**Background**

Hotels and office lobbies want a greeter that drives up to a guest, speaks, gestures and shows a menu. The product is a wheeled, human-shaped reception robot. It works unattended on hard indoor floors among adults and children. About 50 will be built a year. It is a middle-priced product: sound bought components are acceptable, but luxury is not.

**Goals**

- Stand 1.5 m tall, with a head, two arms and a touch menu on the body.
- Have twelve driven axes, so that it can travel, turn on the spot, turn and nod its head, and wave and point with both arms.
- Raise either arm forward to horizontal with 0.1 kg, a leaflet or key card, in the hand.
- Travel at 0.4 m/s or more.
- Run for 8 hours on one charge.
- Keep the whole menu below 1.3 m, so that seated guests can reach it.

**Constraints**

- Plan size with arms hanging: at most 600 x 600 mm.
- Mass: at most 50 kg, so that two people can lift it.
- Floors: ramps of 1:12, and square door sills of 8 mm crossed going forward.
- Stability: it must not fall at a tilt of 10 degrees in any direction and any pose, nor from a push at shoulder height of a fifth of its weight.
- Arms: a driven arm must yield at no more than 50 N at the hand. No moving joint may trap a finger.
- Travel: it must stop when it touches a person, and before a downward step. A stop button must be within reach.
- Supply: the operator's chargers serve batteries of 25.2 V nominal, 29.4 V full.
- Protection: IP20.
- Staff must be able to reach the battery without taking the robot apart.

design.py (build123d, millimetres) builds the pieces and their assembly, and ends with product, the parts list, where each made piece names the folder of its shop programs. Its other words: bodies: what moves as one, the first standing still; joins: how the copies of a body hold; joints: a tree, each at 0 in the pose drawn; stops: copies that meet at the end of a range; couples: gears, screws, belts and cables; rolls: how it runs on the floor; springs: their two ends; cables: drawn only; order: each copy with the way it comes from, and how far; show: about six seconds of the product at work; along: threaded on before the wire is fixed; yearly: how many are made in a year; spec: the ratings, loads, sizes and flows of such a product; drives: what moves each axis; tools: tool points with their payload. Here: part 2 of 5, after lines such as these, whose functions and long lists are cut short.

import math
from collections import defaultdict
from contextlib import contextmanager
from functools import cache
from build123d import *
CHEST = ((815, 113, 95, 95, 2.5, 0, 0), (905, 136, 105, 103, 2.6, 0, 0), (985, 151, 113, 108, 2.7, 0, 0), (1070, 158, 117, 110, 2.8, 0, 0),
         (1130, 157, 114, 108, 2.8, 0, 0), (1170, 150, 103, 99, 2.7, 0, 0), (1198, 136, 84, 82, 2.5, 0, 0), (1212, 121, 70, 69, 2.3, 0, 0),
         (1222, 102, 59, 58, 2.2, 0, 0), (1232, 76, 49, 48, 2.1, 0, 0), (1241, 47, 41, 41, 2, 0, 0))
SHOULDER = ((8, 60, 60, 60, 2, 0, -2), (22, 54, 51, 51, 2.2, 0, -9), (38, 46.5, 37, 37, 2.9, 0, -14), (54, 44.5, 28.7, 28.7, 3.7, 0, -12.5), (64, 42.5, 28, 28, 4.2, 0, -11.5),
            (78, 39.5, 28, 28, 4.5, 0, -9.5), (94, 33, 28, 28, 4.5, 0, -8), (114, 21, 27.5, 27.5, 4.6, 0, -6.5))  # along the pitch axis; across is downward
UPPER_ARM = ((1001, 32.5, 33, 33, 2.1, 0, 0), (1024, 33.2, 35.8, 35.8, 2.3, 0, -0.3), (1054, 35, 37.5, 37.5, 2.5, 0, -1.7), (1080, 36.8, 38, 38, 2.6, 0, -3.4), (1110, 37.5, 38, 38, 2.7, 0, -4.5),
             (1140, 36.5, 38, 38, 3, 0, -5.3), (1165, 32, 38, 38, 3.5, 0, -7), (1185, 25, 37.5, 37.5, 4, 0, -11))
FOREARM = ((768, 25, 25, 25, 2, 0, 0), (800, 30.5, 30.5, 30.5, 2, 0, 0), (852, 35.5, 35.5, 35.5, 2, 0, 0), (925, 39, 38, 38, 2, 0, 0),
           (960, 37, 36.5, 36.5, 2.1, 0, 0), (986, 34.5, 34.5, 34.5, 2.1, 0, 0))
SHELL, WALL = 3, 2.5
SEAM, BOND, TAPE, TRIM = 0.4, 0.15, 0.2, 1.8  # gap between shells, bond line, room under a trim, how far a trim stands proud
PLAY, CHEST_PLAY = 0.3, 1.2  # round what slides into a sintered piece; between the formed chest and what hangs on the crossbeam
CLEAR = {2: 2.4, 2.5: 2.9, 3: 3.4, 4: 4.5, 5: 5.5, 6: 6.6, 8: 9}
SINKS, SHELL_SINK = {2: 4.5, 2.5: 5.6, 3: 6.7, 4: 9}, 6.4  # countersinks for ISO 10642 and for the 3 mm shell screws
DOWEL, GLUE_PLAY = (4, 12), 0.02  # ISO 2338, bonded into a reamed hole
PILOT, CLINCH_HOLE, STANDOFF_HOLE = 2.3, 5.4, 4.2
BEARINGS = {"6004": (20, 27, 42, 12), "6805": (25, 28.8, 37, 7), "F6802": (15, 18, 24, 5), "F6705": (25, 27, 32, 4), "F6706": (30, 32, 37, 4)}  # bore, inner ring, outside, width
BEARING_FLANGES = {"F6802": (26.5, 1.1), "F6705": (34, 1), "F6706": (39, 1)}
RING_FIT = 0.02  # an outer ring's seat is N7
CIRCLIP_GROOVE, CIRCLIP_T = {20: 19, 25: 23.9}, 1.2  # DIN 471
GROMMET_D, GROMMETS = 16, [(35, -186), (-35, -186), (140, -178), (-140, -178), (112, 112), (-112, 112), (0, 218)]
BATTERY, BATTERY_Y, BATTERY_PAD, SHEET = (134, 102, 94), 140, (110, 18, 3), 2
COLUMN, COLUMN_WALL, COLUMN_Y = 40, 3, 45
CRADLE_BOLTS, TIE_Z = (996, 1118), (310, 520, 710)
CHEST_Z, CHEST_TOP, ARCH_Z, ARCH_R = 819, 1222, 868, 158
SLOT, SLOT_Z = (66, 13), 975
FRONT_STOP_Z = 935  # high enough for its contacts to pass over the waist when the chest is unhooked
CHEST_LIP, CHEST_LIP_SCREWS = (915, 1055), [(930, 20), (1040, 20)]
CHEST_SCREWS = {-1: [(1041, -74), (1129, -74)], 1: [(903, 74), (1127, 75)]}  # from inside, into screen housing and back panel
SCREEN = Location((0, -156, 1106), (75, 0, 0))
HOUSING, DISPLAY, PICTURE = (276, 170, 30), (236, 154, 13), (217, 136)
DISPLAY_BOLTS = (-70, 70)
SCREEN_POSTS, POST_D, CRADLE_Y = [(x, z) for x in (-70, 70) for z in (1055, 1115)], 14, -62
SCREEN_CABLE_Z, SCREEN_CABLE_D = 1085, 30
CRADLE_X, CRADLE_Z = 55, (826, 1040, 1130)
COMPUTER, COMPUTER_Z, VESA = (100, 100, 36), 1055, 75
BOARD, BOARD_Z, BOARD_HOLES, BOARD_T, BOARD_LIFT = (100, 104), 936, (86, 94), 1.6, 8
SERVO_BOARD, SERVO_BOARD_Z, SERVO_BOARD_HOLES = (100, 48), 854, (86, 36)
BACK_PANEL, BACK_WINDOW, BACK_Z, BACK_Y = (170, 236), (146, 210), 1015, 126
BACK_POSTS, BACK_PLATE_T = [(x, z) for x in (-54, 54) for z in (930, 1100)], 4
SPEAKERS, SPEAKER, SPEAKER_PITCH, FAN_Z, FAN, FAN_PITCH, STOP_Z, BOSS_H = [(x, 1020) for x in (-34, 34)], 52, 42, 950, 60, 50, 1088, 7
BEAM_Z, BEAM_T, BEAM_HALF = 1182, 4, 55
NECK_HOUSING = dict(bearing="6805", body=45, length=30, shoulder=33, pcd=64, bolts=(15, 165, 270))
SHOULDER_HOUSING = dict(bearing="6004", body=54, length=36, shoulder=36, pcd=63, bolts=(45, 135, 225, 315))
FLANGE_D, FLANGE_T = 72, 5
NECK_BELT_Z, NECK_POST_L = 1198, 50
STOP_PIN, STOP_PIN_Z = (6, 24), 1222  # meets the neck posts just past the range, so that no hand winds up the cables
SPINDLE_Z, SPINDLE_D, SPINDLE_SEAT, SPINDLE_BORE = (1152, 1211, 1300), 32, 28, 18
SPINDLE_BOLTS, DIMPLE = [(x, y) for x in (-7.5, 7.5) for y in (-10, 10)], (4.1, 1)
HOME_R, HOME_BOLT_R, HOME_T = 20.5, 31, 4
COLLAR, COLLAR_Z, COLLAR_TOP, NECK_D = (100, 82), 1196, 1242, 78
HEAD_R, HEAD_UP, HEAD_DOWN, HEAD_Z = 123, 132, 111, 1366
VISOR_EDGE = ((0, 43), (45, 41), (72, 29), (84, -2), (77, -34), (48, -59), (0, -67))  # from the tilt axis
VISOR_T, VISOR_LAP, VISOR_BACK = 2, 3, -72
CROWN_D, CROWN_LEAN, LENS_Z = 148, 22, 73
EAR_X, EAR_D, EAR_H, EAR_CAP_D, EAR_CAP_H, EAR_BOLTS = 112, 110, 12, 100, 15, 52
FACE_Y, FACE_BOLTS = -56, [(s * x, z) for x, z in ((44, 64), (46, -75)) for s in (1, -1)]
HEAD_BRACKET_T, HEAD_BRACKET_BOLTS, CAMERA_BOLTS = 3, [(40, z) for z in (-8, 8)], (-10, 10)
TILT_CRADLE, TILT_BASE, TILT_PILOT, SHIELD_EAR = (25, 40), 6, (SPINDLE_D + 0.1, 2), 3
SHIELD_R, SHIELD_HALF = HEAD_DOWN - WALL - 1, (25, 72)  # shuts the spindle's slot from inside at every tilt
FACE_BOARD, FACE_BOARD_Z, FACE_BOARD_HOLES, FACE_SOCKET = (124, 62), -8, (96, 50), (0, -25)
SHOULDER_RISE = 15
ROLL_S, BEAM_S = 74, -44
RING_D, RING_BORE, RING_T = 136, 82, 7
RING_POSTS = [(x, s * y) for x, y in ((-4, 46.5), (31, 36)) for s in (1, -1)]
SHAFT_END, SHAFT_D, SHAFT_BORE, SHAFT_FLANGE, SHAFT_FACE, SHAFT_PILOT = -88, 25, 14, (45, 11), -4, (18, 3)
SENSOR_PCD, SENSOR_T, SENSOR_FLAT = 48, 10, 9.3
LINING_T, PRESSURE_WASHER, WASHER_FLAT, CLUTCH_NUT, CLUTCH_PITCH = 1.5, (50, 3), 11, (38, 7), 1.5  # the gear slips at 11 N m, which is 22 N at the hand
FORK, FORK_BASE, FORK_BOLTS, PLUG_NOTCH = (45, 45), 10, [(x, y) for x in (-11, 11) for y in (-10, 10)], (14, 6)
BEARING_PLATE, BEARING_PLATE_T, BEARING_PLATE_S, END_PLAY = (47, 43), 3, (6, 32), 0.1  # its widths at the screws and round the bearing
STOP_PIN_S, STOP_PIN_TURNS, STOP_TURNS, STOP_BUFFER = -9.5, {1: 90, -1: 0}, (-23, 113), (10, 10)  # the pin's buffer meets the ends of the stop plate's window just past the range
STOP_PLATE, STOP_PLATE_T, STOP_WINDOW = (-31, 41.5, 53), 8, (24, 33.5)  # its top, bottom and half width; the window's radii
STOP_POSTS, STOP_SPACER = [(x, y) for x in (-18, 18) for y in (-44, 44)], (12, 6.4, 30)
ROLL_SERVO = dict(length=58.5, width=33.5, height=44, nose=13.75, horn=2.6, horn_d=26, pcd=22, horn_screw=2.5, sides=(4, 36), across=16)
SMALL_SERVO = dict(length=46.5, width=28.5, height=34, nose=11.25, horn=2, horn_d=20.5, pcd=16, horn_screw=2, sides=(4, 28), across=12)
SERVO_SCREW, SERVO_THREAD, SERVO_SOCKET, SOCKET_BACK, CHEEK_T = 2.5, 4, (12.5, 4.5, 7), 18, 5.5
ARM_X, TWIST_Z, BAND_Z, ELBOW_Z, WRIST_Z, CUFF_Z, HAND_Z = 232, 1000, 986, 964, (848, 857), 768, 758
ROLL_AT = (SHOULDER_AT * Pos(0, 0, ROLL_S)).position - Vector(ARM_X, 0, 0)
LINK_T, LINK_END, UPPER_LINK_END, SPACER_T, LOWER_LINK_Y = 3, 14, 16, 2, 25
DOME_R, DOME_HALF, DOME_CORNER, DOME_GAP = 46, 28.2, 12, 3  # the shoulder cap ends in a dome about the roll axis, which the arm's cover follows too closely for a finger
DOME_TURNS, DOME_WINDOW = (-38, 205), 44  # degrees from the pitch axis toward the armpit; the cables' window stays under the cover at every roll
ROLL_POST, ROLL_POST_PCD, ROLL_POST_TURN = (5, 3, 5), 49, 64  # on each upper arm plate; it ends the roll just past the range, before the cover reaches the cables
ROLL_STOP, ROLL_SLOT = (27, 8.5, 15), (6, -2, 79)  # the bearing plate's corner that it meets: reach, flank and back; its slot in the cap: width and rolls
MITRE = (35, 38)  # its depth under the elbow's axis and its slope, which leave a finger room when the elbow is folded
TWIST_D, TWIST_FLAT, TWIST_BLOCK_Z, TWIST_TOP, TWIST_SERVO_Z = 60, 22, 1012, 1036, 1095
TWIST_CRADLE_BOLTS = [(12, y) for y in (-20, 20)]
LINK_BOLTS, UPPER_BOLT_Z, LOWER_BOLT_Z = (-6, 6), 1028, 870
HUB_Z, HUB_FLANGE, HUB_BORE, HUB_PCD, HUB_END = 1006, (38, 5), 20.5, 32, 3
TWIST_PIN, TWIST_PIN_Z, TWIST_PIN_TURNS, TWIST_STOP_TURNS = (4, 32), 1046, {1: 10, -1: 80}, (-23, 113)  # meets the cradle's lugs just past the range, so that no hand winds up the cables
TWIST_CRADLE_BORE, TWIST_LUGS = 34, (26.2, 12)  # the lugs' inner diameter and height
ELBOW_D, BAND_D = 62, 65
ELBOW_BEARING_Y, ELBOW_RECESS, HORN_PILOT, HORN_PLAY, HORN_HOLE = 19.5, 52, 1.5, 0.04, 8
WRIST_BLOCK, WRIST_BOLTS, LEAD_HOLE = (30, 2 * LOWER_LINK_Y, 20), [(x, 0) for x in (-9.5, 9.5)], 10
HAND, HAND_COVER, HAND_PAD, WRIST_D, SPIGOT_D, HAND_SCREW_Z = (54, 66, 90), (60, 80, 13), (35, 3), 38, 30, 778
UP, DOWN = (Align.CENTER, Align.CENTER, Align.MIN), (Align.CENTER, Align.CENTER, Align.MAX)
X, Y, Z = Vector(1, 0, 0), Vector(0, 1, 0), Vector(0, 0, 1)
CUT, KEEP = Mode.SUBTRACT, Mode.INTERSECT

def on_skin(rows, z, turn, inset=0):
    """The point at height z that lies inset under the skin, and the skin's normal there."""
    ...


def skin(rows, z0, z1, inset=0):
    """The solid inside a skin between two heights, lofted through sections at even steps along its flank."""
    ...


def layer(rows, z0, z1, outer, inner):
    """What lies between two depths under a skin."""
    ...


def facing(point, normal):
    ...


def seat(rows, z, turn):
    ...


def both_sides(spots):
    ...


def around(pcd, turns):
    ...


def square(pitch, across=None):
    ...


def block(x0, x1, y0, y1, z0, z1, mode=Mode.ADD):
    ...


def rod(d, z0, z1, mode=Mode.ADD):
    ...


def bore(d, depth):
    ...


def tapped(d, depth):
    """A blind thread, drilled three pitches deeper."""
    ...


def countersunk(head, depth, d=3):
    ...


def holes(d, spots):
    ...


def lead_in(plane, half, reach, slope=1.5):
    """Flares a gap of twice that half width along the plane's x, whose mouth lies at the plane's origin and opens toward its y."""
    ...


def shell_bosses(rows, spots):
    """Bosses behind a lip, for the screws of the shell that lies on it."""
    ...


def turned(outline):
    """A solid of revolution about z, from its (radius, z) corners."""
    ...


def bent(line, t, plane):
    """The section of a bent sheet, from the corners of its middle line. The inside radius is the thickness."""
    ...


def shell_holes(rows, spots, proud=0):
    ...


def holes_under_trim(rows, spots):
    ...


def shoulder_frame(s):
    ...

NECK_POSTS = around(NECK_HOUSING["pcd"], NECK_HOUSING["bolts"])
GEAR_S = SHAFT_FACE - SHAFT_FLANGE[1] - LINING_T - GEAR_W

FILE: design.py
def housing_outlines(bearing, body, length, shoulder, **_):
    """Outside and bore of a flanged housing for two bearings, from the flange's face down."""
    (_, _, outside, wide), c, end = BEARINGS[bearing], 0.5, FLANGE_T - length
    outer = [(FLANGE_D / 2 - c, FLANGE_T), (FLANGE_D / 2, FLANGE_T - c), (FLANGE_D / 2, 0), (body / 2, 0), (body / 2, end + c), (body / 2 - c, end)]
    r = (outside - RING_FIT) / 2
    inner = [(r + c, FLANGE_T), (r, FLANGE_T - c), (r, FLANGE_T - wide), (shoulder / 2, FLANGE_T - wide), (shoulder / 2, end + wide), (r, end + wide), (r, end + c), (r + c, end)]
    return outer, inner


def housing(sizes):
    outer, inner = housing_outlines(**sizes)
    with BuildPart() as part:
        add(turned(inner + outer[::-1]))
        with Locations(*[(x, y, FLANGE_T) for x, y in around(sizes["pcd"], sizes["bolts"])]):
            bore(CLEAR[4], FLANGE_T)
    return part.part


@cache
def make_neck_housing():
    with BuildPart() as part:
        add(housing(NECK_HOUSING))
        with Locations((0, HOME_BOLT_R, FLANGE_T)):
            bore(3, FLANGE_T)
    return part.part


HOUSING_END = BEAM_S + FLANGE_T - SHOULDER_HOUSING["length"]
SENSOR_BOLTS = around(SENSOR_PCD, (90, 270))


@cache
def make_shoulder_housing():
    with BuildPart() as part:
        add(housing(SHOULDER_HOUSING))
        with Locations(*[facing((x, y, HOUSING_END - BEAM_S), -Z) for x, y in SENSOR_BOLTS]):
            tapped(3, 7)
    return part.part


def circlip_groove(d, z):
    """DIN 471, below z."""
    rod(d + 1, z, z - CIRCLIP_T - 0.1, CUT)
    rod(CIRCLIP_GROOVE[d], z, z - CIRCLIP_T - 0.1)


SHAFT_SHOULDER, FLANGE_S, FLANGE_R, PILOT_R = BEAM_S + FLANGE_T, SHAFT_FACE - SHAFT_FLANGE[1], SHAFT_FLANGE[0] / 2, SHAFT_PILOT[0] / 2 - 0.02
SHAFT_OUTLINE = [(9.2, SHAFT_END), (10, SHAFT_END + 0.8), (10, SHAFT_SHOULDER), (SHAFT_D / 2 - 1, SHAFT_SHOULDER), (SHAFT_D / 2, SHAFT_SHOULDER + 1), (SHAFT_D / 2, FLANGE_S), (FLANGE_R, FLANGE_S),
                 (FLANGE_R, SHAFT_FACE - 0.5), (FLANGE_R - 0.5, SHAFT_FACE), (PILOT_R, SHAFT_FACE), (PILOT_R, SHAFT_FACE + SHAFT_PILOT[1] - 0.5), (PILOT_R - 0.5, SHAFT_FACE + SHAFT_PILOT[1])]
WASHER_S, FLAT_END = GEAR_S - LINING_T - PRESSURE_WASHER[1], HOUSING_END - 2
STOP_PIN_SEATS = {s: Rot(0, 0, turn) * facing((FLANGE_R, 0, STOP_PIN_S), X) for s, turn in STOP_PIN_TURNS.items()}
STOP_PIN_DEPTH, STOP_PLATE_S = STOP_PIN[1] - STOP_BUFFER[1], BEAM_S + STOP_SPACER[2]


@cache
def make_shoulder_shaft():
    """Threaded M25 x 1.5 for the clutch's nut."""
    with BuildPart() as shaft:
        add(turned([(0, SHAFT_END), *SHAFT_OUTLINE, (0, SHAFT_OUTLINE[-1][1])]))
        circlip_groove(20, HOUSING_END)
        rod(SHAFT_BORE, SHAFT_END, 0, CUT)
        block(SENSOR_FLAT, SHAFT_D, -10, 10, SHAFT_END, FLAT_END, CUT)  # turns the potentiometer
        block(WASHER_FLAT, SHAFT_D, -10, 10, SHAFT_SHOULDER, GEAR_S, CUT)  # turns the pressure washer
        with Locations(*[(x, y, SHAFT_FACE) for x, y in FORK_BOLTS]):
            tapped(4, 7)
        with Locations(*STOP_PIN_SEATS.values()):  # one for the left arm's stop pin, one for the right's
            bore(STOP_PIN[0] + GLUE_PLAY, FLANGE_R - SHAFT_BORE / 2 + 1)
    return shaft.part


@cache
def make_stop_plate():
    """Stands on the crossbeam round the shaft's flange. The stop pin swings in its window."""
    (top, bottom, half), (inner, outer) = STOP_PLATE, STOP_WINDOW
    with BuildPart() as plate:
        with BuildSketch():
            with Locations(((top + bottom) / 2, 0)):
                RectangleRounded(bottom - top, 2 * half, 18)
            with BuildSketch(mode=CUT):
                Circle(outer)
                for turn, s in zip(STOP_TURNS, (1, -1)):
                    with Locations(Rot(0, 0, turn) * Pos(0, s * (outer - STOP_BUFFER[0] / 2))):
                        Rectangle(3 * outer, 2 * outer, mode=KEEP)
                Circle(inner)
            holes(CLEAR[6], STOP_POSTS)
            holes(4, RING_POSTS)
        extrude(amount=STOP_PLATE_T)
    return plate.part


def servo_sides(size, at, y):
    """Seats at y for the screws into one side of a servo."""
    return [at * facing((-x, y, k * size["across"] / 2), Y * math.copysign(1, y)) for x in size["sides"] for k in (1, -1)]


ROLL_SERVO_AT = Plane((0, 0, ROLL_S), x_dir=Z, z_dir=Y).location
FORK_TOP, FORK_GAP, FORK_WINDOW, FORK_WINDOW_S, CAP_SCREW_S = ROLL_S + 2, ROLL_SERVO["width"] + 0.1, GROMMET_D, 18, 54
FORK_CHEEK = (FORK[0] - FORK_GAP) / 2
FORK_SCREWS = [at for s in (1, -1) for at in servo_sides(ROLL_SERVO, ROLL_SERVO_AT, s * FORK[0] / 2)]
CAP_THREADS = [facing((FORK[0] / 2, y, CAP_SCREW_S), X) for y in (-10, 10)]
BEARING_PLATE_BOLTS = [(along - ROLL_S, s * (FORK[0] - FORK_CHEEK) / 2) for along in BEARING_PLATE_S for s in (1, -1)]
FORK_THREADS = [ROLL_SERVO_AT * facing((x, y, s * FORK[1] / 2), Z * s) for x, y in BEARING_PLATE_BOLTS for s in (1, -1)]


@cache
def make_shoulder_fork():
    """Holds the roll servo by both its sides, and a bearing plate on each edge."""
    (wide, deep), floor = FORK, SHAFT_FACE + FORK_BASE
    with BuildPart() as fork:
        block(-wide / 2, wide / 2, -deep / 2, deep / 2, SHAFT_FACE, FORK_TOP)
        block(-FORK_GAP / 2, FORK_GAP / 2, -deep, deep, floor, FORK_TOP, CUT)
        chamfer([e for e in fork.edges().filter_by(Axis.Y).group_by(Axis.Z)[-1] if abs(e.center().X) < wide / 2 - 1], 1)
        with Locations((0, 0, floor)):
            bore(SHAFT_PILOT[0], FORK_BASE)
            with Locations(*FORK_BOLTS):
                bore(CLEAR[4], FORK_BASE)
        with Locations(facing((wide / 2, 0, FORK_WINDOW_S), X)):  # for the cables
            bore(FORK_WINDOW, wide)
        with Locations(*FORK_SCREWS):
            countersunk(SINKS[SERVO_SCREW], 8, SERVO_SCREW)
        with Locations(*CAP_THREADS):
            bore(3, 8)
        with Locations(*FORK_THREADS):
            tapped(SERVO_SCREW, 6)
        with Locations((0, -deep / 2, ROLL_S - SOCKET_BACK)):  # for the servo's plug
            block(-wide, wide, 0, PLUG_NOTCH[1], -PLUG_NOTCH[0] / 2, PLUG_NOTCH[0] / 2, CUT)
    return fork.part


ROLL_SEAT = BEARINGS["F6706"][2] - RING_FIT / 2  # K7, for the thin ring


@cache
def make_bearing_plate():
    """Its bearing takes the arm's weight and the pitch torque to the fork, past the roll servo's own shaft. Its upper corner is the roll's end stop."""
    (wide, eye), (reach, flank, back) = BEARING_PLATE, ROLL_STOP
    with BuildPart() as plate:
        with BuildSketch():
            with Locations((sum(BEARING_PLATE_S) / 2 - ROLL_S, 0)):
                RectangleRounded(BEARING_PLATE_S[1] - BEARING_PLATE_S[0] + 9, wide, 4)
            Rectangle(ROLL_S - BEARING_PLATE_S[1], eye, align=(Align.MAX, Align.CENTER))
            Circle(eye / 2)
            Polygon((0, -eye / 2), (reach, -back), (reach, -flank), (0, -flank), align=None)
            Circle(ROLL_SEAT / 2, mode=CUT)
            holes(CLEAR[SERVO_SCREW], BEARING_PLATE_BOLTS)
        extrude(amount=BEARING_PLATE_T)
    return plate.part


NECK_TOP = BEAM_Z + FLANGE_T
NECK_END = NECK_TOP - NECK_HOUSING["length"]
SPINDLE_OUTLINE = [(11.7, SPINDLE_Z[0]), (12.5, SPINDLE_Z[0] + 0.8), (12.5, NECK_TOP), (SPINDLE_SEAT / 2 - 0.5, NECK_TOP), (SPINDLE_SEAT / 2, NECK_TOP + 0.5), (SPINDLE_SEAT / 2, SPINDLE_Z[1]),
                   (SPINDLE_D / 2, SPINDLE_Z[1]), (SPINDLE_D / 2, SPINDLE_Z[2] - 0.5), (SPINDLE_D / 2 - 0.5, SPINDLE_Z[2])]
DIMPLE_AT = facing((SPINDLE_SEAT / 2, 0, SPINDLE_Z[1] - 4.25), X)


@cache
def make_neck_spindle():
    with BuildPart() as spindle:
        add(turned([(0, SPINDLE_Z[0]), *SPINDLE_OUTLINE, (0, SPINDLE_Z[2])]))
        circlip_groove(25, NECK_END)
        rod(SPINDLE_BORE, SPINDLE_Z[0], SPINDLE_Z[2], CUT)
        with Locations(*[(x, y, SPINDLE_Z[2]) for x, y in SPINDLE_BOLTS]):
            tapped(3, 8)
        with Locations(facing((0, SPINDLE_D / 2, STOP_PIN_Z), Y)):
            bore(STOP_PIN[0] + GLUE_PLAY, SPINDLE_D / 2)
        with Locations(DIMPLE_AT):  # the pulley's set screw sits in it, which sets the home position
            bore(*DIMPLE)
    return spindle.part


CRADLE_BACK = COLUMN_Y - COLUMN / 2
BOARD_POSTS = [(x, middle + z) for middle, pitch in ((BOARD_Z, BOARD_HOLES), (SERVO_BOARD_Z, SERVO_BOARD_HOLES)) for x, z in square(*pitch)]
VESA_BOLTS = [(x, COMPUTER_Z + z) for x, z in square(VESA)]


@cache
def make_screen_cradle():
    x, web, flange, toe = CRADLE_X - SHEET / 2, CRADLE_BACK - SHEET / 2, CRADLE_Y + SHEET / 2, SCREEN_POSTS[-1][0] + 12
    with BuildPart() as cradle:
        extrude(bent([(-toe, flange), (-x, flange), (-x, web), (x, web), (x, flange), (toe, flange)], SHEET, Plane.XY.offset(CRADLE_Z[1])), amount=CRADLE_Z[2] - CRADLE_Z[1], dir=Z)
        with BuildSketch(Plane.XZ.offset(-CRADLE_BACK)):
            with Locations((0, CRADLE_Z[0])):
                RectangleRounded(2 * CRADLE_X - 5 * SHEET, CRADLE_Z[1] - CRADLE_Z[0] + 20, 5, align=(Align.CENTER, Align.MIN))
        extrude(amount=SHEET)
        with BuildSketch(Plane.YZ):  # notches for the arms' cables
            with Locations((-2, CRADLE_Z[2])):
                RectangleRounded(36, 44, 6)
        extrude(amount=CRADLE_X, both=True, mode=CUT)
        for d, y, spots in ((CLINCH_HOLE, CRADLE_Y + SHEET, SCREEN_POSTS), (STANDOFF_HOLE, CRADLE_BACK, BOARD_POSTS), (CLEAR[4], CRADLE_BACK, VESA_BOLTS), (CLEAR[5], CRADLE_BACK, [(0, z) for z in CRADLE_BOLTS])):
            with Locations(*[facing((x, y, z), Y) for x, z in spots]):
                bore(d, SHEET)
    return cradle.part


@cache
def make_back_plate():
    low, high, half = BACK_POSTS[0][1] - 12, CRADLE_BOLTS[1] + 12, BACK_POSTS[-1][0] + 12
    with BuildPart() as plate:
        with BuildSketch():
            with Locations((0, (low + high) / 2)):
                RectangleRounded(2 * half, high - low, 8)
            holes(4, BACK_POSTS)
            holes(CLEAR[5], [(0, z) for z in CRADLE_BOLTS])
            with Locations((38, BACK_Z), (-38, BACK_Z)):
                SlotOverall(170, 26, rotation=90, mode=CUT)  # for air, and for the key to the computer's screws
        extrude(amount=BACK_PLATE_T)
    return plate.part


def chest_half(half):
    with BuildPart() as shell:
        add(layer(CHEST, CHEST_Z, CHEST_TOP, 0, SHELL))
        block(-200, 200, half * SEAM / 2, half * 200, 700, 1300, KEEP)
        with Locations(shoulder_frame(1), shoulder_frame(-1)):
            block(-120, 120, -120, 120, SEAM - CHEST_PLAY, 60, CUT)
        holes_under_trim(CHEST, both_sides(CHEST_SCREWS[half]))
    return shell.part


def chest_bosses(half):
    """For the screws that come through the chest from inside."""
    with Locations(*[seat(CHEST, *spot) for spot in both_sides(CHEST_SCREWS[half])]):
        rod(8, -1, 12)
        rod(PILOT, -1, 11, CUT)


@cache
def make_left_chest_lip():
    """Bonded behind the front half's edge."""
    with BuildPart() as lip:
        add(layer(CHEST, *CHEST_LIP, SHELL + TAPE, SHELL + WALL))
        block(0, 200, -16, 48, 0, CHEST_TOP, KEEP)
        shell_bosses(CHEST, CHEST_LIP_SCREWS)
    return lip.part


@cache
def make_right_chest_lip():
    return mirror(make_left_chest_lip(), Plane.YZ)


FRONT_STOP_AT = Plane(on_skin(CHEST, FRONT_STOP_Z, -90)[0], x_dir=X, z_dir=on_skin(CHEST, FRONT_STOP_Z, -90)[1]).location


@cache
def make_chest_front():
    with BuildPart() as shell:
        add(chest_half(-1))
        with BuildSketch(Plane.XZ):
            with Locations((0, ARCH_Z - ARCH_R)):
                Circle(ARCH_R)
            with Locations((0, SLOT_Z)):
                RectangleRounded(*SLOT, 3.5)
            with Locations(*SCREEN_POSTS):
                Circle(POST_D / 2 + 1)
            with Locations((0, SCREEN_CABLE_Z)):
                Circle(SCREEN_CABLE_D / 2)
        extrude(amount=150, mode=CUT)
        with Locations(FRONT_STOP_AT):
            rod(22.3, 1, -2 * SHELL, CUT)
    return shell.part


@cache
def make_chest_back():
    with BuildPart() as shell:
        add(chest_half(1))
        with BuildSketch(Plane.XZ):
            with Locations((0, BACK_Z)):
                RectangleRounded(*BACK_WINDOW, 15)
        extrude(amount=-150, mode=CUT)
        shell_holes(CHEST, both_sides(CHEST_LIP_SCREWS))
    return shell.part


def screw_posts(spots, foot, way, length):
    """Hollow posts that stand on a plate at y = foot, with an M4 screw at the bottom of each."""
    with Locations(*[facing((x, foot, z), way) for x, z in spots]):
        rod(POST_D, 0, length)
        rod(CLEAR[4], 0, 6, CUT)
        rod(9, 6, length + 10, CUT)


@cache
def make_screen_housing():
    (wide, high, deep), floor = HOUSING, -DISPLAY[2] - WALL
    with BuildPart() as part:
        with BuildSketch(Plane(SCREEN)):
            RectangleRounded(wide, high, 5)
        extrude(amount=-deep)
        fillet(part.faces().sort_by(Axis(SCREEN.position, Plane(SCREEN).z_dir))[-1].edges(), 1.5)
        with BuildSketch(Plane.XZ.offset(-CRADLE_Y)):  # the neck that meets the chest
            with Locations((0, SCREEN_CABLE_Z)):
                RectangleRounded(172, 100, 12)
        neck = extrude(amount=100, mode=Mode.PRIVATE)
        add(neck.split(Plane(SCREEN).offset(floor), Keep.BOTTOM))
        with BuildSketch(Plane.XZ.offset(-CRADLE_Y)):
            with Locations((0, SCREEN_CABLE_Z)):
                RectangleRounded(166, 94, 9)
        room = extrude(amount=100, mode=Mode.PRIVATE)
        add(room.split(Plane(SCREEN).offset(floor), Keep.BOTTOM), mode=CUT)
        chest_bosses(-1)
        add(skin(CHEST, 1000, CHEST_TOP, -BOND), mode=CUT)
        with Locations(SCREEN):
            block(-wide / 2 + WALL, wide / 2 - WALL, -high / 2 + WALL, high / 2 - WALL, floor, WALL - deep, CUT)
            for s in (1, -1):
                block(s * (DISPLAY[0] / 2 + 3), s * (wide / 2 - WALL), -high / 2 + WALL, high / 2 - WALL, -WALL, floor, CUT)
        screw_posts(SCREEN_POSTS, CRADLE_Y, -Y, 96)
        with Locations(SCREEN):
            block(-DISPLAY[0] / 2 - 0.3, DISPLAY[0] / 2 + 0.3, -DISPLAY[1] / 2, DISPLAY[1] / 2 + 0.5, 20, -DISPLAY[2], CUT)
            block(-52, 52, -56, 56, 0, floor, CUT)
            with Locations(*[facing((x, -high / 2, -DISPLAY[2] / 2), -Y) for x in DISPLAY_BOLTS]):
                bore(6.4, 3.2)
                bore(CLEAR[3], 10)
    return part.part


@cache
def make_back_panel():
    """Carries the rear stop button, the loudspeakers and the fan"""
    inside, foot = BACK_Y - SHELL, COLUMN_Y + COLUMN / 2 + BACK_PLATE_T
    with BuildPart() as panel:
        with BuildSketch(Plane.XZ.offset(-BACK_Y)):
            with Locations((0, BACK_Z)):
                RectangleRounded(*BACK_PANEL, 25)
        extrude(amount=50)
        fillet(panel.faces().sort_by(Axis.Y)[-1].edges(), 5)
        with BuildSketch(Plane.XZ.offset(-inside)):
            with Locations((0, BACK_Z)):
                RectangleRounded(BACK_PANEL[0] - 2 * SHELL, BACK_PANEL[1] - 2 * SHELL, 22)
        extrude(amount=50, mode=CUT)
        chest_bosses(1)
        add(skin(CHEST, 880, 1150, -BOND), mode=CUT)
        for z in (STOP_Z - 24, STOP_Z + 24):  # ribs against a blow on the button
            block(2 - BACK_PANEL[0] / 2, BACK_PANEL[0] / 2 - 2, inside - 10, inside, z - 1.5, z + 1.5)
        screw_posts(BACK_POSTS, foot, Y, inside - foot)
        for (x, z), size, pitch in [(spot, SPEAKER, SPEAKER_PITCH) for spot in SPEAKERS] + [((0, FAN_Z), FAN, FAN_PITCH)]:
            with Locations(Location((x, inside, z), (90, 0, 0))):
                rod(size, 0, BOSS_H)
                with Locations(*square(pitch)):
                    rod(8, 0, BOSS_H)
                    rod(PILOT, -1.5, BOSS_H, CUT)
                rod(size - 4, 0, BOSS_H, CUT)
                for row in range(-18, 19, 6):  # grille
                    half = round(math.sqrt((size / 2 - 3) ** 2 - (abs(row) + 1.5) ** 2))
                    block(-half, half, row - 1.5, row + 1.5, 0, -SHELL, CUT)
        with Locations(facing((0, BACK_Y, STOP_Z), Y)):
            bore(22.3, SHELL)
    return panel.part


COLLAR_SEAT = NECK_TOP + NECK_POST_L


@cache
def make_collar():
    with BuildPart() as collar:
        add(skin(CHEST, COLLAR_Z, COLLAR_TOP, -CHEST_PLAY - 2))
        add(skin(CHEST, COLLAR_Z - 1, COLLAR_SEAT, -CHEST_PLAY), mode=CUT)
        with BuildSketch(Plane.XY.offset(COLLAR_Z - 1)):
            Ellipse(*COLLAR)
            Circle(SPINDLE_D / 2 + 6, mode=CUT)
            holes(CLEAR[4], NECK_POSTS)
        extrude(amount=60, mode=KEEP)
    return collar.part


@cache
def make_neck_cover():
    with BuildPart() as cover:
        rod(NECK_D, COLLAR_TOP, COLLAR_TOP + 20)
        rod(NECK_D - 2 * WALL, COLLAR_TOP + SHELL, COLLAR_TOP + 20, CUT)
        rod(SPINDLE_D + 12, COLLAR_TOP, COLLAR_TOP + SHELL, CUT)
        with Locations((0, 0, HEAD_Z)):
            Sphere(HEAD_DOWN + 6.5, rotation=(90, 0, 0), mode=CUT)  # the head nods in this dish
        with Locations(*[(x, y, COLLAR_TOP + SHELL) for x, y in NECK_POSTS]):
            bore(CLEAR[4], SHELL)
    return cover.part


@cache
def make_shoulder_ring():
    with BuildPart() as ring:
        rod(RING_D, SEAM, RING_T)
        fillet(ring.faces().sort_by(Axis.Z)[-1].edges(), 3)
        rod(RING_BORE, 0, RING_T, CUT)
        with Locations(*RING_POSTS):
            rod(10, STOP_PLATE_S + STOP_PLATE_T, RING_T)
            rod(CLEAR[4], STOP_PLATE_S, RING_T, CUT)
            rod(7.6, 2, RING_T, CUT)
    return ring.part


def board(size, pitch):
    with BuildPart() as part:
        with BuildSketch():
            RectangleRounded(*size, 3)
            holes(3.2, square(*pitch))
        extrude(amount=BOARD_T)
    return part.part


@cache
def make_motion_board():
    return board(BOARD, BOARD_HOLES)


@cache
def make_servo_board():
    return board(SERVO_BOARD, SERVO_BOARD_HOLES)


# ---------------------------------------------------------------- head, about its tilt axis

@cache
def ball(inset):
    """The head's skin, or what lies so deep under it."""
    points = [((HEAD_R - inset) * math.cos(math.radians(a)), ((HEAD_UP if a > 0 else HEAD_DOWN) - inset) * math.sin(math.radians(a))) for a in range(-90, 91, 15)]
    with BuildPart() as part:
        with BuildSketch(Plane.XZ.rotated((0, 0, 60))):
            with BuildLine():
                Spline(*points, tangents=((1, 0), (-1, 0)), tangent_scalars=(1, 1))
                Line(points[0], points[-1])
            make_face()
        revolve(axis=Axis.Z)
    return part.part


CROWN_AT = Rot(CROWN_LEAN, 0, 0)


def head_half(half):
    with BuildPart() as shell:
        add(ball(0))
        block(-EAR_X, EAR_X, -150, 150, -150, 150, KEEP)
        add(ball(WALL) & Solid.make_box(2 * (EAR_X - SHELL), 300, 300, Plane((SHELL - EAR_X, -150, -150))), mode=CUT)
        with BuildSketch():  # the spindle's slot
            SlotCenterToCenter(56, SPINDLE_D + 6, rotation=90)
        extrude(amount=-150, mode=CUT)
        with Locations(CROWN_AT):
            rod(CROWN_D - (40 if half < 0 else 1), 0, 150, CUT)  # the crown laps the front half, and lets the back half slide off
        block(-150, 150, half * SEAM / 2, half * 150, -150, 150, KEEP)
        for s in (1, -1):
            with Locations(facing((s * EAR_X, 0, 0), X * s)):
                bore(44, SHELL)
            with Locations(*[facing((s * EAR_X, half * EAR_BOLTS / 2, z * EAR_BOLTS / 2), X * s) for z in (1, -1)]):
                rod(8, -1, -10)
                bore(PILOT, 10)
    return shell.part


@cache
def make_head_front():
    with BuildPart() as shell:
        add(head_half(-1))
        with BuildSketch(Plane.XZ):
            with BuildLine():
                Spline(*VISOR_EDGE, *[(-x, z) for x, z in VISOR_EDGE[-2:0:-1]], periodic=True)
            make_face()
        extrude(amount=150, dir=-Y, mode=CUT)
        for x, z in FACE_BOLTS:
            at = facing((x, FACE_Y - SHEET, z), Y)
            add(at * Solid.make_cylinder(4, 60, Plane((0, 0, -60))) & ball(1))
            with Locations(at):
                bore(PILOT, 9)
        with Locations(facing((0, -80, LENS_Z), Y)):
            bore(12, 40)
    return shell.part


@cache
def make_head_back():
    return head_half(1)


@cache
def make_visor():
    """Bonded behind the window, which hides its sawn edges."""
    half = max(x for x, _ in VISOR_EDGE) + VISOR_LAP
    with BuildPart() as visor:
        add(ball(WALL + BOND))
        add(ball(WALL + BOND + VISOR_T), mode=CUT)
        block(-half, half, -150, VISOR_BACK, VISOR_EDGE[-1][1] - VISOR_LAP, VISOR_EDGE[0][1] + VISOR_LAP, KEEP)
    return visor.part


@cache
def make_crown():
    with BuildPart() as crown:
        add(ball(-2))
        add(ball(-BOND), mode=CUT)
        with Locations(CROWN_AT):
            rod(CROWN_D, 0, 150, KEEP)
        with Locations(facing((0, -80, LENS_Z), Y)):
            bore(8, 40)
    return crown.part


@cache
def make_ear_pod():
    r = EAR_CAP_D / 2
    with BuildPart() as pod:
        add(turned([(22, 0), (EAR_D / 2, 0), (EAR_D / 2 - 1, EAR_H - 4), (r + 1, EAR_H), (r - 3, EAR_H), (r - 3, EAR_H - 5.6), (r - 2.3, EAR_H - 6.3), (r - 2.3, SHELL), (22, SHELL)]))
        block(-4, 4, r - 4, r + 4, EAR_H - 1.2, EAR_H, CUT)  # to prise the cap off
        with Locations(*[(x, y, SHELL) for x, y in square(EAR_BOLTS)]):
            bore(CLEAR[3], SHELL)
    return pod.part


@cache
def make_ear_cap():
    r, h = EAR_CAP_D / 2, EAR_CAP_H
    with BuildPart() as cap:
        with BuildSketch(Plane.XZ):
            with BuildLine():
                Polyline((r - 5.5, 3), (r - 5.5, 0), (r - 4.4, 0), (r - 4.4, -8), (r - 3.4, -8), (r - 2.5, -6.2), (r - 3.2, -5.5), (r - 3.2, 0), (r, 0))
                RadiusArc((r, 0), (r - 8, 9), -11)
                Polyline((r - 8, 9), (r - 10, 9), (r - 10.5, 10.5))
                ThreePointArc((r - 10.5, 10.5), (20, h - 1.1), (0, h))
                Line((0, h), (0, h - WALL))
                ThreePointArc((0, h - WALL), (20, h - WALL - 1.3), (r - 12, 7))
                Line((r - 12, 7), (r - 5.5, 3))
            make_face()
        revolve(axis=Axis.Z)
        with GridLocations(r + 10, r + 10, 2, 2):  # leaves four snap fingers; their barbs catch by 0.5, on ramps that let go when the cap is prised
            Box(r, r, 9, align=DOWN, mode=CUT)
    return cap.part


SMALL_HORN = SMALL_SERVO["height"] / 2 + SMALL_SERVO["horn"]
ROLL_HORN = ROLL_SERVO["height"] / 2 + ROLL_SERVO["horn"]
SMALL_BOLTS, ROLL_BOLTS = [around(size["pcd"], (45, 135, 225, 315)) for size in (SMALL_SERVO, ROLL_SERVO)]
SMALL_HALF, SMALL_TAIL = SMALL_SERVO["width"] / 2, SMALL_SERVO["length"] - SMALL_SERVO["nose"]
CHEEK = SMALL_HALF + CHEEK_T  # in the arms, a small servo is screwed to one cheek, and has play at the other
TILT_SERVO_AT = Plane((0, 0, 0), x_dir=Z, z_dir=X).location
TILT_SCREWS = [at for s in (1, -1) for at in servo_sides(SMALL_SERVO, TILT_SERVO_AT, s * TILT_CRADLE[1] / 2)]
TILT_GAP, TILT_SEAT, TILT_TOP = SMALL_SERVO["width"] + 0.1, SPINDLE_Z[2] - HEAD_Z, 2
TILT_FOOT, TILT_FLOOR = TILT_SEAT - TILT_PILOT[1], TILT_SEAT + TILT_BASE

SHIELD_THREADS = [facing((0, s * TILT_CRADLE[1] / 2, TILT_SEAT + TILT_BASE / 2), Y * s) for s in (1, -1)]
SHIELD_SCREWS = [at * Pos(0, 0, SHIELD_EAR) for at in SHIELD_THREADS]


@cache
def make_tilt_cradle():
    """A metal fork on the spindle's end, screwed to both sides of the tilt servo."""
    deep, wide = TILT_CRADLE
    with BuildPart() as cradle:
        block(-deep / 2, deep / 2, -wide / 2, wide / 2, TILT_FOOT, TILT_TOP)
        block(-deep, deep, -TILT_GAP / 2, TILT_GAP / 2, TILT_FLOOR, TILT_TOP, CUT)
        chamfer([e for e in cradle.edges().filter_by(Axis.X).group_by(Axis.Z)[-1] if abs(e.center().Y) < wide / 2 - 1], 1)
        rod(TILT_PILOT[0], TILT_FOOT, TILT_SEAT, CUT)
        with Locations((0, 0, TILT_FLOOR)):
            bore(SPINDLE_BORE, TILT_BASE)
            with Locations(*SPINDLE_BOLTS):
                bore(CLEAR[3], TILT_BASE)
        with Locations(*TILT_SCREWS):
            bore(CLEAR[SERVO_SCREW], 8)
        with Locations(*SHIELD_THREADS):
            tapped(3, 6)
    return cradle.part


@cache
def make_neck_shield():
    ear = TILT_CRADLE[1] / 2
    with BuildPart() as shield:
        Sphere(SHIELD_R, rotation=(0, 90, 0))
        Sphere(SHIELD_R - 2, rotation=(0, 90, 0), mode=CUT)
        with BuildSketch():
            RectangleRounded(*[2 * half for half in SHIELD_HALF], 10)
        extrude(amount=-HEAD_R, mode=KEEP)
        rod(SPINDLE_D + 6, 3 - SHIELD_R, TILT_FOOT)  # sleeve on the spindle
        block(-6, 6, -ear - SHIELD_EAR, ear + SHIELD_EAR, TILT_FOOT - 6, TILT_FLOOR + 4)
        block(-6, 6, -ear, ear, TILT_FOOT, TILT_FLOOR + 4, CUT)
        chamfer([e for e in shield.edges().filter_by(Axis.X).group_by(Axis.Z)[-1] if abs(e.center().Y) < ear + 1], 1)
        add(turned([(0, -HEAD_R), (SPINDLE_D / 2 + 1.2, -HEAD_R), (SPINDLE_D / 2 + 1.2, 1 - SHIELD_R), (SPINDLE_D / 2 + PLAY / 2, 4 - SHIELD_R), (SPINDLE_D / 2 + PLAY / 2, TILT_FOOT), (0, TILT_FOOT)]), mode=CUT)
        with Locations(*SHIELD_SCREWS):
            countersunk(SINKS[3], SHIELD_EAR)
    return shield.part


@cache
def make_head_bracket():
    t = HEAD_BRACKET_T
    x, y = SMALL_HORN + t / 2, FACE_Y + t / 2
    with BuildPart() as bracket:
        extrude(bent([(x, LINK_END), (x, y), (HEAD_BRACKET_BOLTS[0][0] + 8, y)], t, Plane.XY), amount=LINK_END, both=True)
        with Locations(*[facing((x + t, u, v), X) for u, v in SMALL_BOLTS]):
            bore(CLEAR[2], 2 * t)
        with Locations(*[facing((u, y + t, v), Y) for u, v in HEAD_BRACKET_BOLTS]):
            bore(3, 2 * t)
    return bracket.part


FACE_POSTS = [(x, FACE_BOARD_Z + z) for x, z in square(*FACE_BOARD_HOLES)]
FACE_PLATE_BOLTS = [(s * x, z) for x, z in HEAD_BRACKET_BOLTS for s in (1, -1)]


@cache
def make_face_plate():
    with BuildPart() as plate:
        with BuildSketch() as outline:
            Polygon((-53, -81), (53, -81), (57, -40), (57, 60), (40, 84), (-40, 84), (-57, 60), (-57, -40), align=None)
            fillet(outline.vertices(), 7)
            with Locations((0, -81)):  # passes over the shield
                RectangleRounded(2 * SHIELD_HALF[0] + 8, 14, 4, mode=CUT)
            holes(CLEAR[3], FACE_BOLTS + FACE_PLATE_BOLTS + [(x, LENS_Z) for x in CAMERA_BOLTS])
            holes(STANDOFF_HOLE, FACE_POSTS)
            holes(24, [(0, -56)])  # for the cables
            holes(10, [(0, LENS_Z)])
        extrude(amount=SHEET)
    return plate.part


@cache
def make_face_board():
    return board(FACE_BOARD, FACE_BOARD_HOLES)


# ---------------------------------------------------------------- arms: both share every piece; below the shoulder, z is the twist axis

CAP_PAD = 7
CAP_SCREWS = [at * Pos(0, 0, CAP_PAD) for at in CAP_THREADS]
ROLL_R, ROLL_JOURNAL_END = BEARINGS["F6706"][0] / 2, FORK[1] / 2 + BEARINGS["F6706"][3] + END_PLAY
UPPER_LINK_Y, SPACER_D = ROLL_JOURNAL_END + SPACER_T, BEARINGS["F6706"][1]
ELBOW_R, ELBOW_COLLAR, ELBOW_JOURNAL_END = BEARINGS["F6705"][0] / 2, BEARINGS["F6705"][1] / 2, ELBOW_BEARING_Y + BEARINGS["F6705"][3]
ROLL_JOURNAL = [(ROLL_R - 0.3, FORK[1] / 2), (ROLL_R, FORK[1] / 2 + 0.3), (ROLL_R, ROLL_JOURNAL_END)]
ELBOW_JOURNAL = [(ELBOW_R - 0.3, SMALL_HORN - HORN_PILOT), (ELBOW_R, SMALL_HORN - HORN_PILOT + 0.3), (ELBOW_R, ELBOW_JOURNAL_END), (ELBOW_COLLAR, ELBOW_JOURNAL_END), (ELBOW_COLLAR, LOWER_LINK_Y)]


def dome(inset, first=DOME_TURNS[0]):
    """The round end of the shoulder cap, or what lies so deep under it."""
    with BuildPart() as part:
        with BuildSketch(Plane((0, 0, ROLL_S), x_dir=Z.rotate(Axis.Y, first), z_dir=X.rotate(Axis.Y, first))) as section:
            Rectangle(DOME_R - inset, 2 * (DOME_HALF - inset), align=(Align.MIN, Align.CENTER))
            fillet(section.vertices().group_by(Axis.X)[-1], DOME_CORNER - inset)
        revolve(axis=Axis((0, 0, ROLL_S), Y), revolution_arc=DOME_TURNS[1] - first)
    return part.part


@cache
def make_shoulder_cap():
    root, tip, half = SHOULDER[0][0], SHOULDER[-1][0], FORK[0] / 2
    flange, eye, plates = BEARING_FLANGES["F6706"][0] / 2 + PLAY, BEARING_PLATE[1] / 2 + PLAY, FORK[1] / 2 + BEARING_PLATE_T + PLAY
    with BuildPart() as cap:
        with BuildSketch(Plane((0, 0, ROLL_S), x_dir=Z, z_dir=Y), mode=Mode.PRIVATE) as beyond:  # the skin ends in a slanted rim over the dome
            Polygon((0, 0), *around(4 * DOME_R, (DOME_TURNS[0], 30, 90)), align=None)
        wedge = extrude(beyond.sketch, amount=DOME_R, both=True, mode=Mode.PRIVATE)
        add(skin(SHOULDER, root, tip) - wedge)
        add(dome(0))
        add(skin(SHOULDER, root - 1, tip - WALL, 2) - Pos(0, 0, -4) * wedge, mode=CUT)
        add(dome(2, DOME_TURNS[0] - 12), mode=CUT)
        block(-flange, flange, -ROLL_JOURNAL_END - 0.2, ROLL_JOURNAL_END + 0.2, root, ROLL_S + flange, CUT)  # it slides on over the bearings and their plates
        block(-eye, eye, -plates, plates, root, ROLL_S, CUT)
        with BuildSketch(Plane.XZ, mode=Mode.PRIVATE) as pad:  # two pads ride up onto the fork, and the cables run between them
            Polygon((half, CAP_SCREW_S + 6), (half, CAP_SCREW_S - 5), (half + 2, CAP_SCREW_S - 10), (DOME_R, CAP_SCREW_S - 10), (DOME_R, CAP_SCREW_S + 6), align=None)
        for at in CAP_THREADS:
            add(Pos(0, at.position.Y) * extrude(pad.sketch, amount=4.5, both=True, mode=Mode.PRIVATE) & dome(1))
        with Locations(*CAP_SCREWS):
            bore(CLEAR[3], CAP_PAD)
            rod(6, 0, 30, CUT)
        with Locations(facing((0, 40, ROLL_S), Y)):
            bore(SPACER_D + 2, 80)
        with BuildSketch(Plane(ROLL_SERVO_AT)):  # for the stop posts, under the cover's ears
            wide, first, last = ROLL_SLOT
            with BuildLine(mode=Mode.PRIVATE):
                way = CenterArc((0, 0), ROLL_POST_PCD / 2, ROLL_POST_TURN - last, last - first)
            SlotArc(way, wide)
        extrude(amount=DOME_R, both=True, mode=CUT)
        with BuildSketch(Plane(Location((0, 0, ROLL_S), (0, DOME_WINDOW, 0))).offset(DOME_R + 1)):  # the arm's cables leave here
            RectangleRounded(17, 30, 5)
        extrude(amount=-7, mode=CUT)
    return cap.part


def journal(servo, outline):
    """Sits on a servo's horn or idler and runs in the joint's bearing; the side plate's screws pass through it."""
    start, end = outline[0][1], outline[-1][1]
    with BuildPart() as part:
        add(turned([(HORN_HOLE / 2, start), *outline, (HORN_HOLE / 2, end)]))
        rod(servo["horn_d"] + HORN_PLAY, start, servo["height"] / 2 + servo["horn"], CUT)
        chamfer(part.faces().sort_by(Axis.Z)[0].inner_wires()[0].edges(), 0.3)
        with PolarLocations(servo["pcd"] / 2, 4, 45):
            rod(CLEAR[servo["horn_screw"]], start, end, CUT)
    return part.part


@cache
def make_roll_journal():
    return journal(ROLL_SERVO, ROLL_JOURNAL)


@cache
def make_elbow_journal():
    return journal(SMALL_SERVO, ELBOW_JOURNAL)


def link_plate(servo, pivot, end, turn, bolt_z, half):
    """A side plate from a servo's horn down to two screws; it lies in x and y, with the countersinks on top. The cover's screw goes into the pivot."""
    with BuildPart() as plate:
        with BuildSketch() as outline:
            lean = math.atan2(-pivot[0], pivot[1] - bolt_z - 18)
            ends = [(pivot[0] + s * end * math.cos(lean), pivot[1] + s * end * math.sin(lean)) for s in (1, -1)]
            Polygon((-half, bolt_z - 6), (half, bolt_z - 6), (half, bolt_z + 18), *ends, (-half, bolt_z + 18), align=None)
            fillet(outline.vertices().group_by(Axis.Y)[0], 2)
            with Locations(pivot):
                Circle(end)
        extrude(amount=LINK_T)
        with Locations(Location((*pivot, LINK_T), turn)):
            bore(3, LINK_T)
            with Locations(*around(servo["pcd"], (45, 135, 225, 315))):
                countersunk(SINKS[servo["horn_screw"]], LINK_T, servo["horn_screw"])
        with Locations(*[(x, bolt_z, LINK_T) for x in LINK_BOLTS]):
            countersunk(SINKS[3], LINK_T)
    return plate.part


ROLL_POST_AT = ROLL_AT + X.rotate(Axis.Y, ROLL_POST_TURN - SHOULDER_RISE) * ROLL_POST_PCD / 2


@cache
def make_upper_front_plate():
    with BuildPart() as plate:
        add(link_plate(ROLL_SERVO, (ROLL_AT.X, ROLL_AT.Z), UPPER_LINK_END, SHOULDER_RISE, UPPER_BOLT_Z, 11))
        with Locations((ROLL_POST_AT.X, ROLL_POST_AT.Z, LINK_T)):  # a lobe for the stop post
            rod(SINKS[3] + 2 * LINK_T, -LINK_T, 0)
            countersunk(SINKS[3], LINK_T)
    return plate.part


@cache
def make_upper_back_plate():
    return mirror(make_upper_front_plate(), Plane.YZ)


@cache
def make_forearm_plate():
    return link_plate(SMALL_SERVO, (0, ELBOW_Z), LINK_END, 0, LOWER_BOLT_Z, LINK_END)


@cache
def make_horn_spacer():
    with BuildPart() as spacer:
        with BuildSketch():
            Circle(SPACER_D / 2)
            holes(CLEAR[ROLL_SERVO["horn_screw"]], ROLL_BOLTS)
            holes(HORN_HOLE, [(0, 0)])
        extrude(amount=SPACER_T)
    return spacer.part


TWIST_BLOCK, TWIST_SEAT = (TWIST_D, 2 * UPPER_LINK_Y, TWIST_TOP - TWIST_BLOCK_Z), BEARINGS["6805"][3]


@cache
def make_twist_block():
    """Two bearings take the forearm's weight and moment."""
    d, wide, high = TWIST_BLOCK
    with BuildPart() as part:
        rod(d, 0, high)
        block(-TWIST_FLAT, TWIST_FLAT, -wide / 2, wide / 2, 0, high, KEEP)
        for z in (0, high - TWIST_SEAT):
            rod(BEARINGS["6805"][2] - RING_FIT, z, z + TWIST_SEAT, CUT)
        rod(NECK_HOUSING["shoulder"], 0, high, CUT)
        chamfer([e for k in (0, -1) for e in part.faces().sort_by(Axis.Z)[k].inner_wires()[0].edges()], 0.4)
        with Locations(*[(x, y, high) for x, y in TWIST_CRADLE_BOLTS]):
            tapped(3, 7)
        with Locations(*[facing((x, s * wide / 2, UPPER_BOLT_Z - TWIST_BLOCK_Z), Y * s) for x in LINK_BOLTS for s in (1, -1)]):
            tapped(3, 6)
    return part.part


HUB_TOP, HUB_R = TWIST_SERVO_Z - SMALL_HORN, HUB_FLANGE[0] / 2
HUB_OUTLINE = [(HUB_R - 0.5, HUB_Z), (HUB_R, HUB_Z + 0.5), (HUB_R, HUB_Z + HUB_FLANGE[1]), (14, HUB_Z + HUB_FLANGE[1]), (14, TWIST_BLOCK_Z), (12.5, TWIST_BLOCK_Z), (12.5, HUB_TOP - 0.8), (11.7, HUB_TOP)]
HUB_BOLTS = around(HUB_PCD, (45, 135, 225, 315))
HUB_D = BEARINGS["6805"][0]
TWIST_PIN_SEATS = {s: Rot(0, 0, turn) * facing((HUB_D / 2, 0, TWIST_PIN_Z), X) for s, turn in TWIST_PIN_TURNS.items()}


@cache
def make_twist_hub():
    """Hollow up to its end wall, so that the horn's screws go in from below."""
    with BuildPart() as hub:
        add(turned([(0, HUB_Z), *HUB_OUTLINE, (0, HUB_TOP)]))
        circlip_groove(25, TWIST_TOP + CIRCLIP_T + 0.1)
        rod(HUB_BORE, HUB_Z, HUB_TOP - HUB_END, CUT)
        with Locations(*[(x, y, HUB_TOP) for x, y in SMALL_BOLTS]):
            bore(CLEAR[2], HUB_END)
        with Locations(*[(x, y, HUB_Z + HUB_FLANGE[1]) for x, y in HUB_BOLTS]):
            bore(3, HUB_FLANGE[1])
        with Locations(*TWIST_PIN_SEATS.values()):  # one for the left arm's stop pin, one for the right's
            bore(TWIST_PIN[0] + GLUE_PLAY, HUB_D)
    return hub.part


TWIST_SERVO_AT = Location((0, 0, TWIST_SERVO_Z), (180, 0, 0))
TWIST_SCREWS = servo_sides(SMALL_SERVO, TWIST_SERVO_AT, -CHEEK)


@cache
def make_twist_cradle():
    """Stands on the twist block and takes the servo's torque; the hub centres it before its two screws are tightened."""
    floor, top = TWIST_SERVO_Z - SMALL_SERVO["height"] / 2 - PLAY, TWIST_SERVO_Z + 10.5
    with BuildPart() as cradle:
        rod(TWIST_D - 4, TWIST_TOP, TWIST_TOP + 4)
        block(-TWIST_FLAT, TWIST_FLAT, -TWIST_D, TWIST_D, TWIST_TOP, top, KEEP)
        rod(39, TWIST_TOP, floor)
        block(-32, 2, -SMALL_HALF - 4, CHEEK, floor - 3, top)
        block(-32, 2, -SMALL_HALF - PLAY, SMALL_HALF, floor, top, CUT)
        lead_in(Plane.YZ.shift_origin((0, 0, top)), SMALL_HALF, 32, 0.6)
        rod(TWIST_CRADLE_BORE, TWIST_TOP, floor, CUT)
        with BuildSketch(Plane.XY.offset(TWIST_PIN_Z)) as lugs:  # one for each end of the stop pin
            first, last = TWIST_STOP_TURNS
            with PolarLocations(0, 2):
                Polygon((0, 0), *around(TWIST_D, (last, first + 180)), align=None)
            Circle(TWIST_CRADLE_BORE / 2 + 1, mode=KEEP)
            Circle(TWIST_LUGS[0] / 2, mode=CUT)
            for turn in TWIST_STOP_TURNS:
                Rectangle(TWIST_D, TWIST_PIN[0], rotation=turn, mode=CUT)
        extrude(lugs.sketch, amount=TWIST_LUGS[1] / 2, both=True)
        with Locations(*[(x, y, TWIST_TOP + 4) for x, y in TWIST_CRADLE_BOLTS]):
            bore(CLEAR[3], 4)
        with Locations(*TWIST_SCREWS):
            bore(CLEAR[SERVO_SCREW], CHEEK_T)
    return cradle.part


def pivot_seats(x, z, y):
    return [facing((x, s * y, z), Y * s) for s in (1, -1)]


UPPER_PIVOTS = pivot_seats(ROLL_AT.X, ROLL_AT.Z, UPPER_LINK_Y + 6)
LOWER_PIVOTS = pivot_seats(0, ELBOW_Z, LOWER_LINK_Y + 6)


@cache
def make_upper_arm_cover():
    low, top, fork = UPPER_ARM[0][0], UPPER_ARM[-1][0], UPPER_LINK_Y + LINK_T + PLAY / 2
    with BuildPart() as cover:
        add(skin(UPPER_ARM, low, top))
        add(skin(UPPER_ARM, low - 1, ROLL_AT.Z - 18, 2.2), mode=CUT)
        with BuildSketch(Plane.XZ):  # the fork's ears, rounded about the pivot
            with BuildLine():
                edge = Spline((-45, 1140), (-37, 1163), (-30, 1177), (-16, 1183), (4, 1182), (20, 1172), (36, 1140))
                Polyline(edge @ 1, (50, 1140), (50, top + 5), (-50, top + 5), (-50, 1140), edge @ 0)
            make_face()
        extrude(amount=50, both=True, mode=CUT)
        with BuildSketch(Plane((ROLL_AT.X, 0, ROLL_AT.Z))) as socket:  # for the shoulder cap's dome
            Rectangle(DOME_R + DOME_GAP, 2 * fork, align=(Align.MAX, Align.CENTER))
            fillet(socket.vertices().group_by(Axis.X)[0], DOME_CORNER + DOME_GAP)
        revolve(axis=Axis(ROLL_AT, Y), mode=CUT)
        lead_in(Plane.YZ.shift_origin((0, 0, top - 2)), fork, 50, 1.2)
        with BuildSketch(Plane.XZ, mode=Mode.PRIVATE) as rib:  # four ribs centre it on the twist block
            r = TWIST_D / 2 + PLAY
            Polygon((r, TWIST_BLOCK_Z), (r + 6, TWIST_BLOCK_Z), (r + 6, TWIST_TOP), (r + 2.5, TWIST_TOP), (r, TWIST_TOP - 12), align=None)
        for turn in (55, 125, -125, -55):
            add(Rot(0, 0, turn) * extrude(rib.sketch, amount=1.5, both=True, mode=Mode.PRIVATE) & skin(UPPER_ARM, low, top, 1))
        with Locations(*UPPER_PIVOTS):
            bore(CLEAR[3], 8)
            rod(8, 0, 10, CUT)
    return cover.part


ELBOW_SERVO_AT = Plane((0, 0, ELBOW_Z), x_dir=-Z, z_dir=Y).location
ELBOW_SCREWS, HUB_SCREW_Z = servo_sides(SMALL_SERVO, ELBOW_SERVO_AT, -CHEEK), HUB_Z - 3.2
CABLE_WAY_TURN = -33


@cache
def make_elbow_housing():
    """A ball round the elbow's servo, with a bearing in each side. The forearm cover's ears turn in its round recesses."""
    deep, tail, horn = SMALL_SERVO["height"] / 2 + PLAY, ELBOW_Z + SMALL_TAIL + PLAY, SMALL_SERVO["horn_d"] / 2 + PLAY
    with BuildPart() as part:
        with Locations((0, 0, ELBOW_Z)):
            Sphere(ELBOW_D / 2, arc_size2=0, align=DOWN)
        rod(ELBOW_D, ELBOW_Z, BAND_Z)
        with Locations(*pivot_seats(0, ELBOW_Z, ELBOW_JOURNAL_END - BEARING_FLANGES["F6705"][1] - BOND)):
            rod(ELBOW_RECESS, 0, 12, CUT)
            bore(BEARINGS["F6705"][2] + 2 * TAPE, 6)  # bonded: the gap takes up the scatter of sintering
        block(-horn, horn, -SMALL_HORN - PLAY, SMALL_HORN + PLAY, 900, ELBOW_Z, CUT)  # the horns slide up here
        lead_in(Plane.XZ.rotated((0, 180, 0)).shift_origin((0, 0, ELBOW_Z - 27)), SMALL_HALF, deep)
        rod(BAND_D, BAND_Z, TWIST_Z)
        rod(58, TWIST_Z, TWIST_Z + WALL)
        rod(HUB_FLANGE[0] + 4, TWIST_Z, HUB_Z + 2)
        rod(HUB_FLANGE[0] + PLAY, HUB_Z, HUB_Z + 2, CUT)
        block(-SMALL_HALF - PLAY, SMALL_HALF, -deep, deep, 900, tail, CUT)
        with Locations(*HUB_BOLTS):
            rod(CLEAR[3], tail, HUB_Z, CUT)
            rod(6, tail, HUB_SCREW_Z, CUT)
        with Locations(*ELBOW_SCREWS):
            bore(CLEAR[SERVO_SCREW], CHEEK_T)
            rod(5.2, 0, 20, CUT)
        with BuildSketch(Plane.XY.offset(TWIST_Z)):  # way for the cables and their plugs
            Polygon((SMALL_HALF - 1, -deep - 1.2), (22.5, -deep - 1.2), (25, -15), (25, -9), (SMALL_HALF - 1, -9), align=None)
        extrude(amount=-100, mode=CUT)
        with Locations(Rot(0, 0, CABLE_WAY_TURN)):
            block(20.8, 29, -13, 13, TWIST_Z - 4, HUB_Z + 2, CUT)
    return part.part


@cache
def make_wrist_block():
    with BuildPart() as part:
        Box(*WRIST_BLOCK)
        with Locations(*WRIST_BOLTS):
            Hole(2)
        Hole(LEAD_HOLE / 2)  # for the touch pad's plug
        with Locations(*[facing((x, s * WRIST_BLOCK[1] / 2, 0), Y * s) for x in LINK_BOLTS for s in (1, -1)]):
            tapped(3, 7)
    return part.part


@cache
def make_forearm_cover():
    low, top, r, (depth, slope) = WRIST_Z[1], FOREARM[-1][0], BAND_Z - ELBOW_Z - 1, MITRE
    with BuildPart() as cover:
        add(layer(FOREARM, low, top, 0, 2.2))
        for at in LOWER_PIVOTS:
            face = LINK_T + PLAY / 2 - 6
            add(at * turned([(0, face), (6, face), (9, face + 1.5), (9, 12), (0, 12)]) & skin(FOREARM, low, top, 1))
        with BuildSketch(Plane.XZ.shift_origin((0, 0, ELBOW_Z))) as mitre:  # on the inner side, where the elbow folds
            Polygon((-r, r), (50, r), (50, 40), (-50, 40), (-50, -depth - (50 - r) * math.tan(math.radians(slope))), (-r, -depth), align=None)
            fillet([v for v in mitre.vertices() if abs(v.X + r) < 0.01], r)
        extrude(amount=50, both=True, mode=CUT)
        with Locations(*LOWER_PIVOTS):
            bore(CLEAR[3], 10)
            rod(8, 0, 10, CUT)
    return cover.part


WRIST_BLOCK_Z = LOWER_BOLT_Z - WRIST_BLOCK[2] / 2


@cache
def make_wrist_ring():
    """The bulkhead that closes the forearm cover and carries the cuff."""
    low, top = WRIST_Z
    with BuildPart() as ring:
        rod(72, low, top - 0.2)
        rod(66.6, top - 1, top + 4)
        rod(62, low + SHELL, top + 4, CUT)
        rod(30, low, WRIST_BLOCK_Z)
        rod(LEAD_HOLE, low, WRIST_BLOCK_Z, CUT)
        with Locations(*WRIST_BOLTS):
            rod(CLEAR[4], low, WRIST_BLOCK_Z, CUT)
    return ring.part


HAND_SCREW = facing((-20, 0, HAND_SCREW_Z), -X)


@cache
def make_cuff():
    top = WRIST_Z[0]
    with BuildPart() as cuff:
        add(skin(FOREARM, CUFF_Z, top))
        fillet(cuff.faces().sort_by(Axis.Z)[0].edges(), 4)
        add(skin(FOREARM, CUFF_Z + 20, top - SHELL, 2.2), mode=CUT)
        add(turned([(0, CUFF_Z), (SPIGOT_D / 2 + 1, CUFF_Z), (SPIGOT_D / 2 + 0.15, CUFF_Z + 1), (SPIGOT_D / 2 + 0.15, CUFF_Z + 21), (0, CUFF_Z + 21)]), mode=CUT)
        rod(LEAD_HOLE, top - SHELL, top, CUT)
        with Locations(*WRIST_BOLTS):
            rod(CLEAR[4], top - SHELL, top, CUT)
        with Locations(HAND_SCREW):
            bore(CLEAR[3], 6)
            rod(6.4, 0, 12, CUT)
    return cuff.part


HAND_MID = HAND_Z - HAND[2] / 2
PAD_AT = facing((0, 5 - HAND[1] / 2, HAND_MID - 5), -Y)
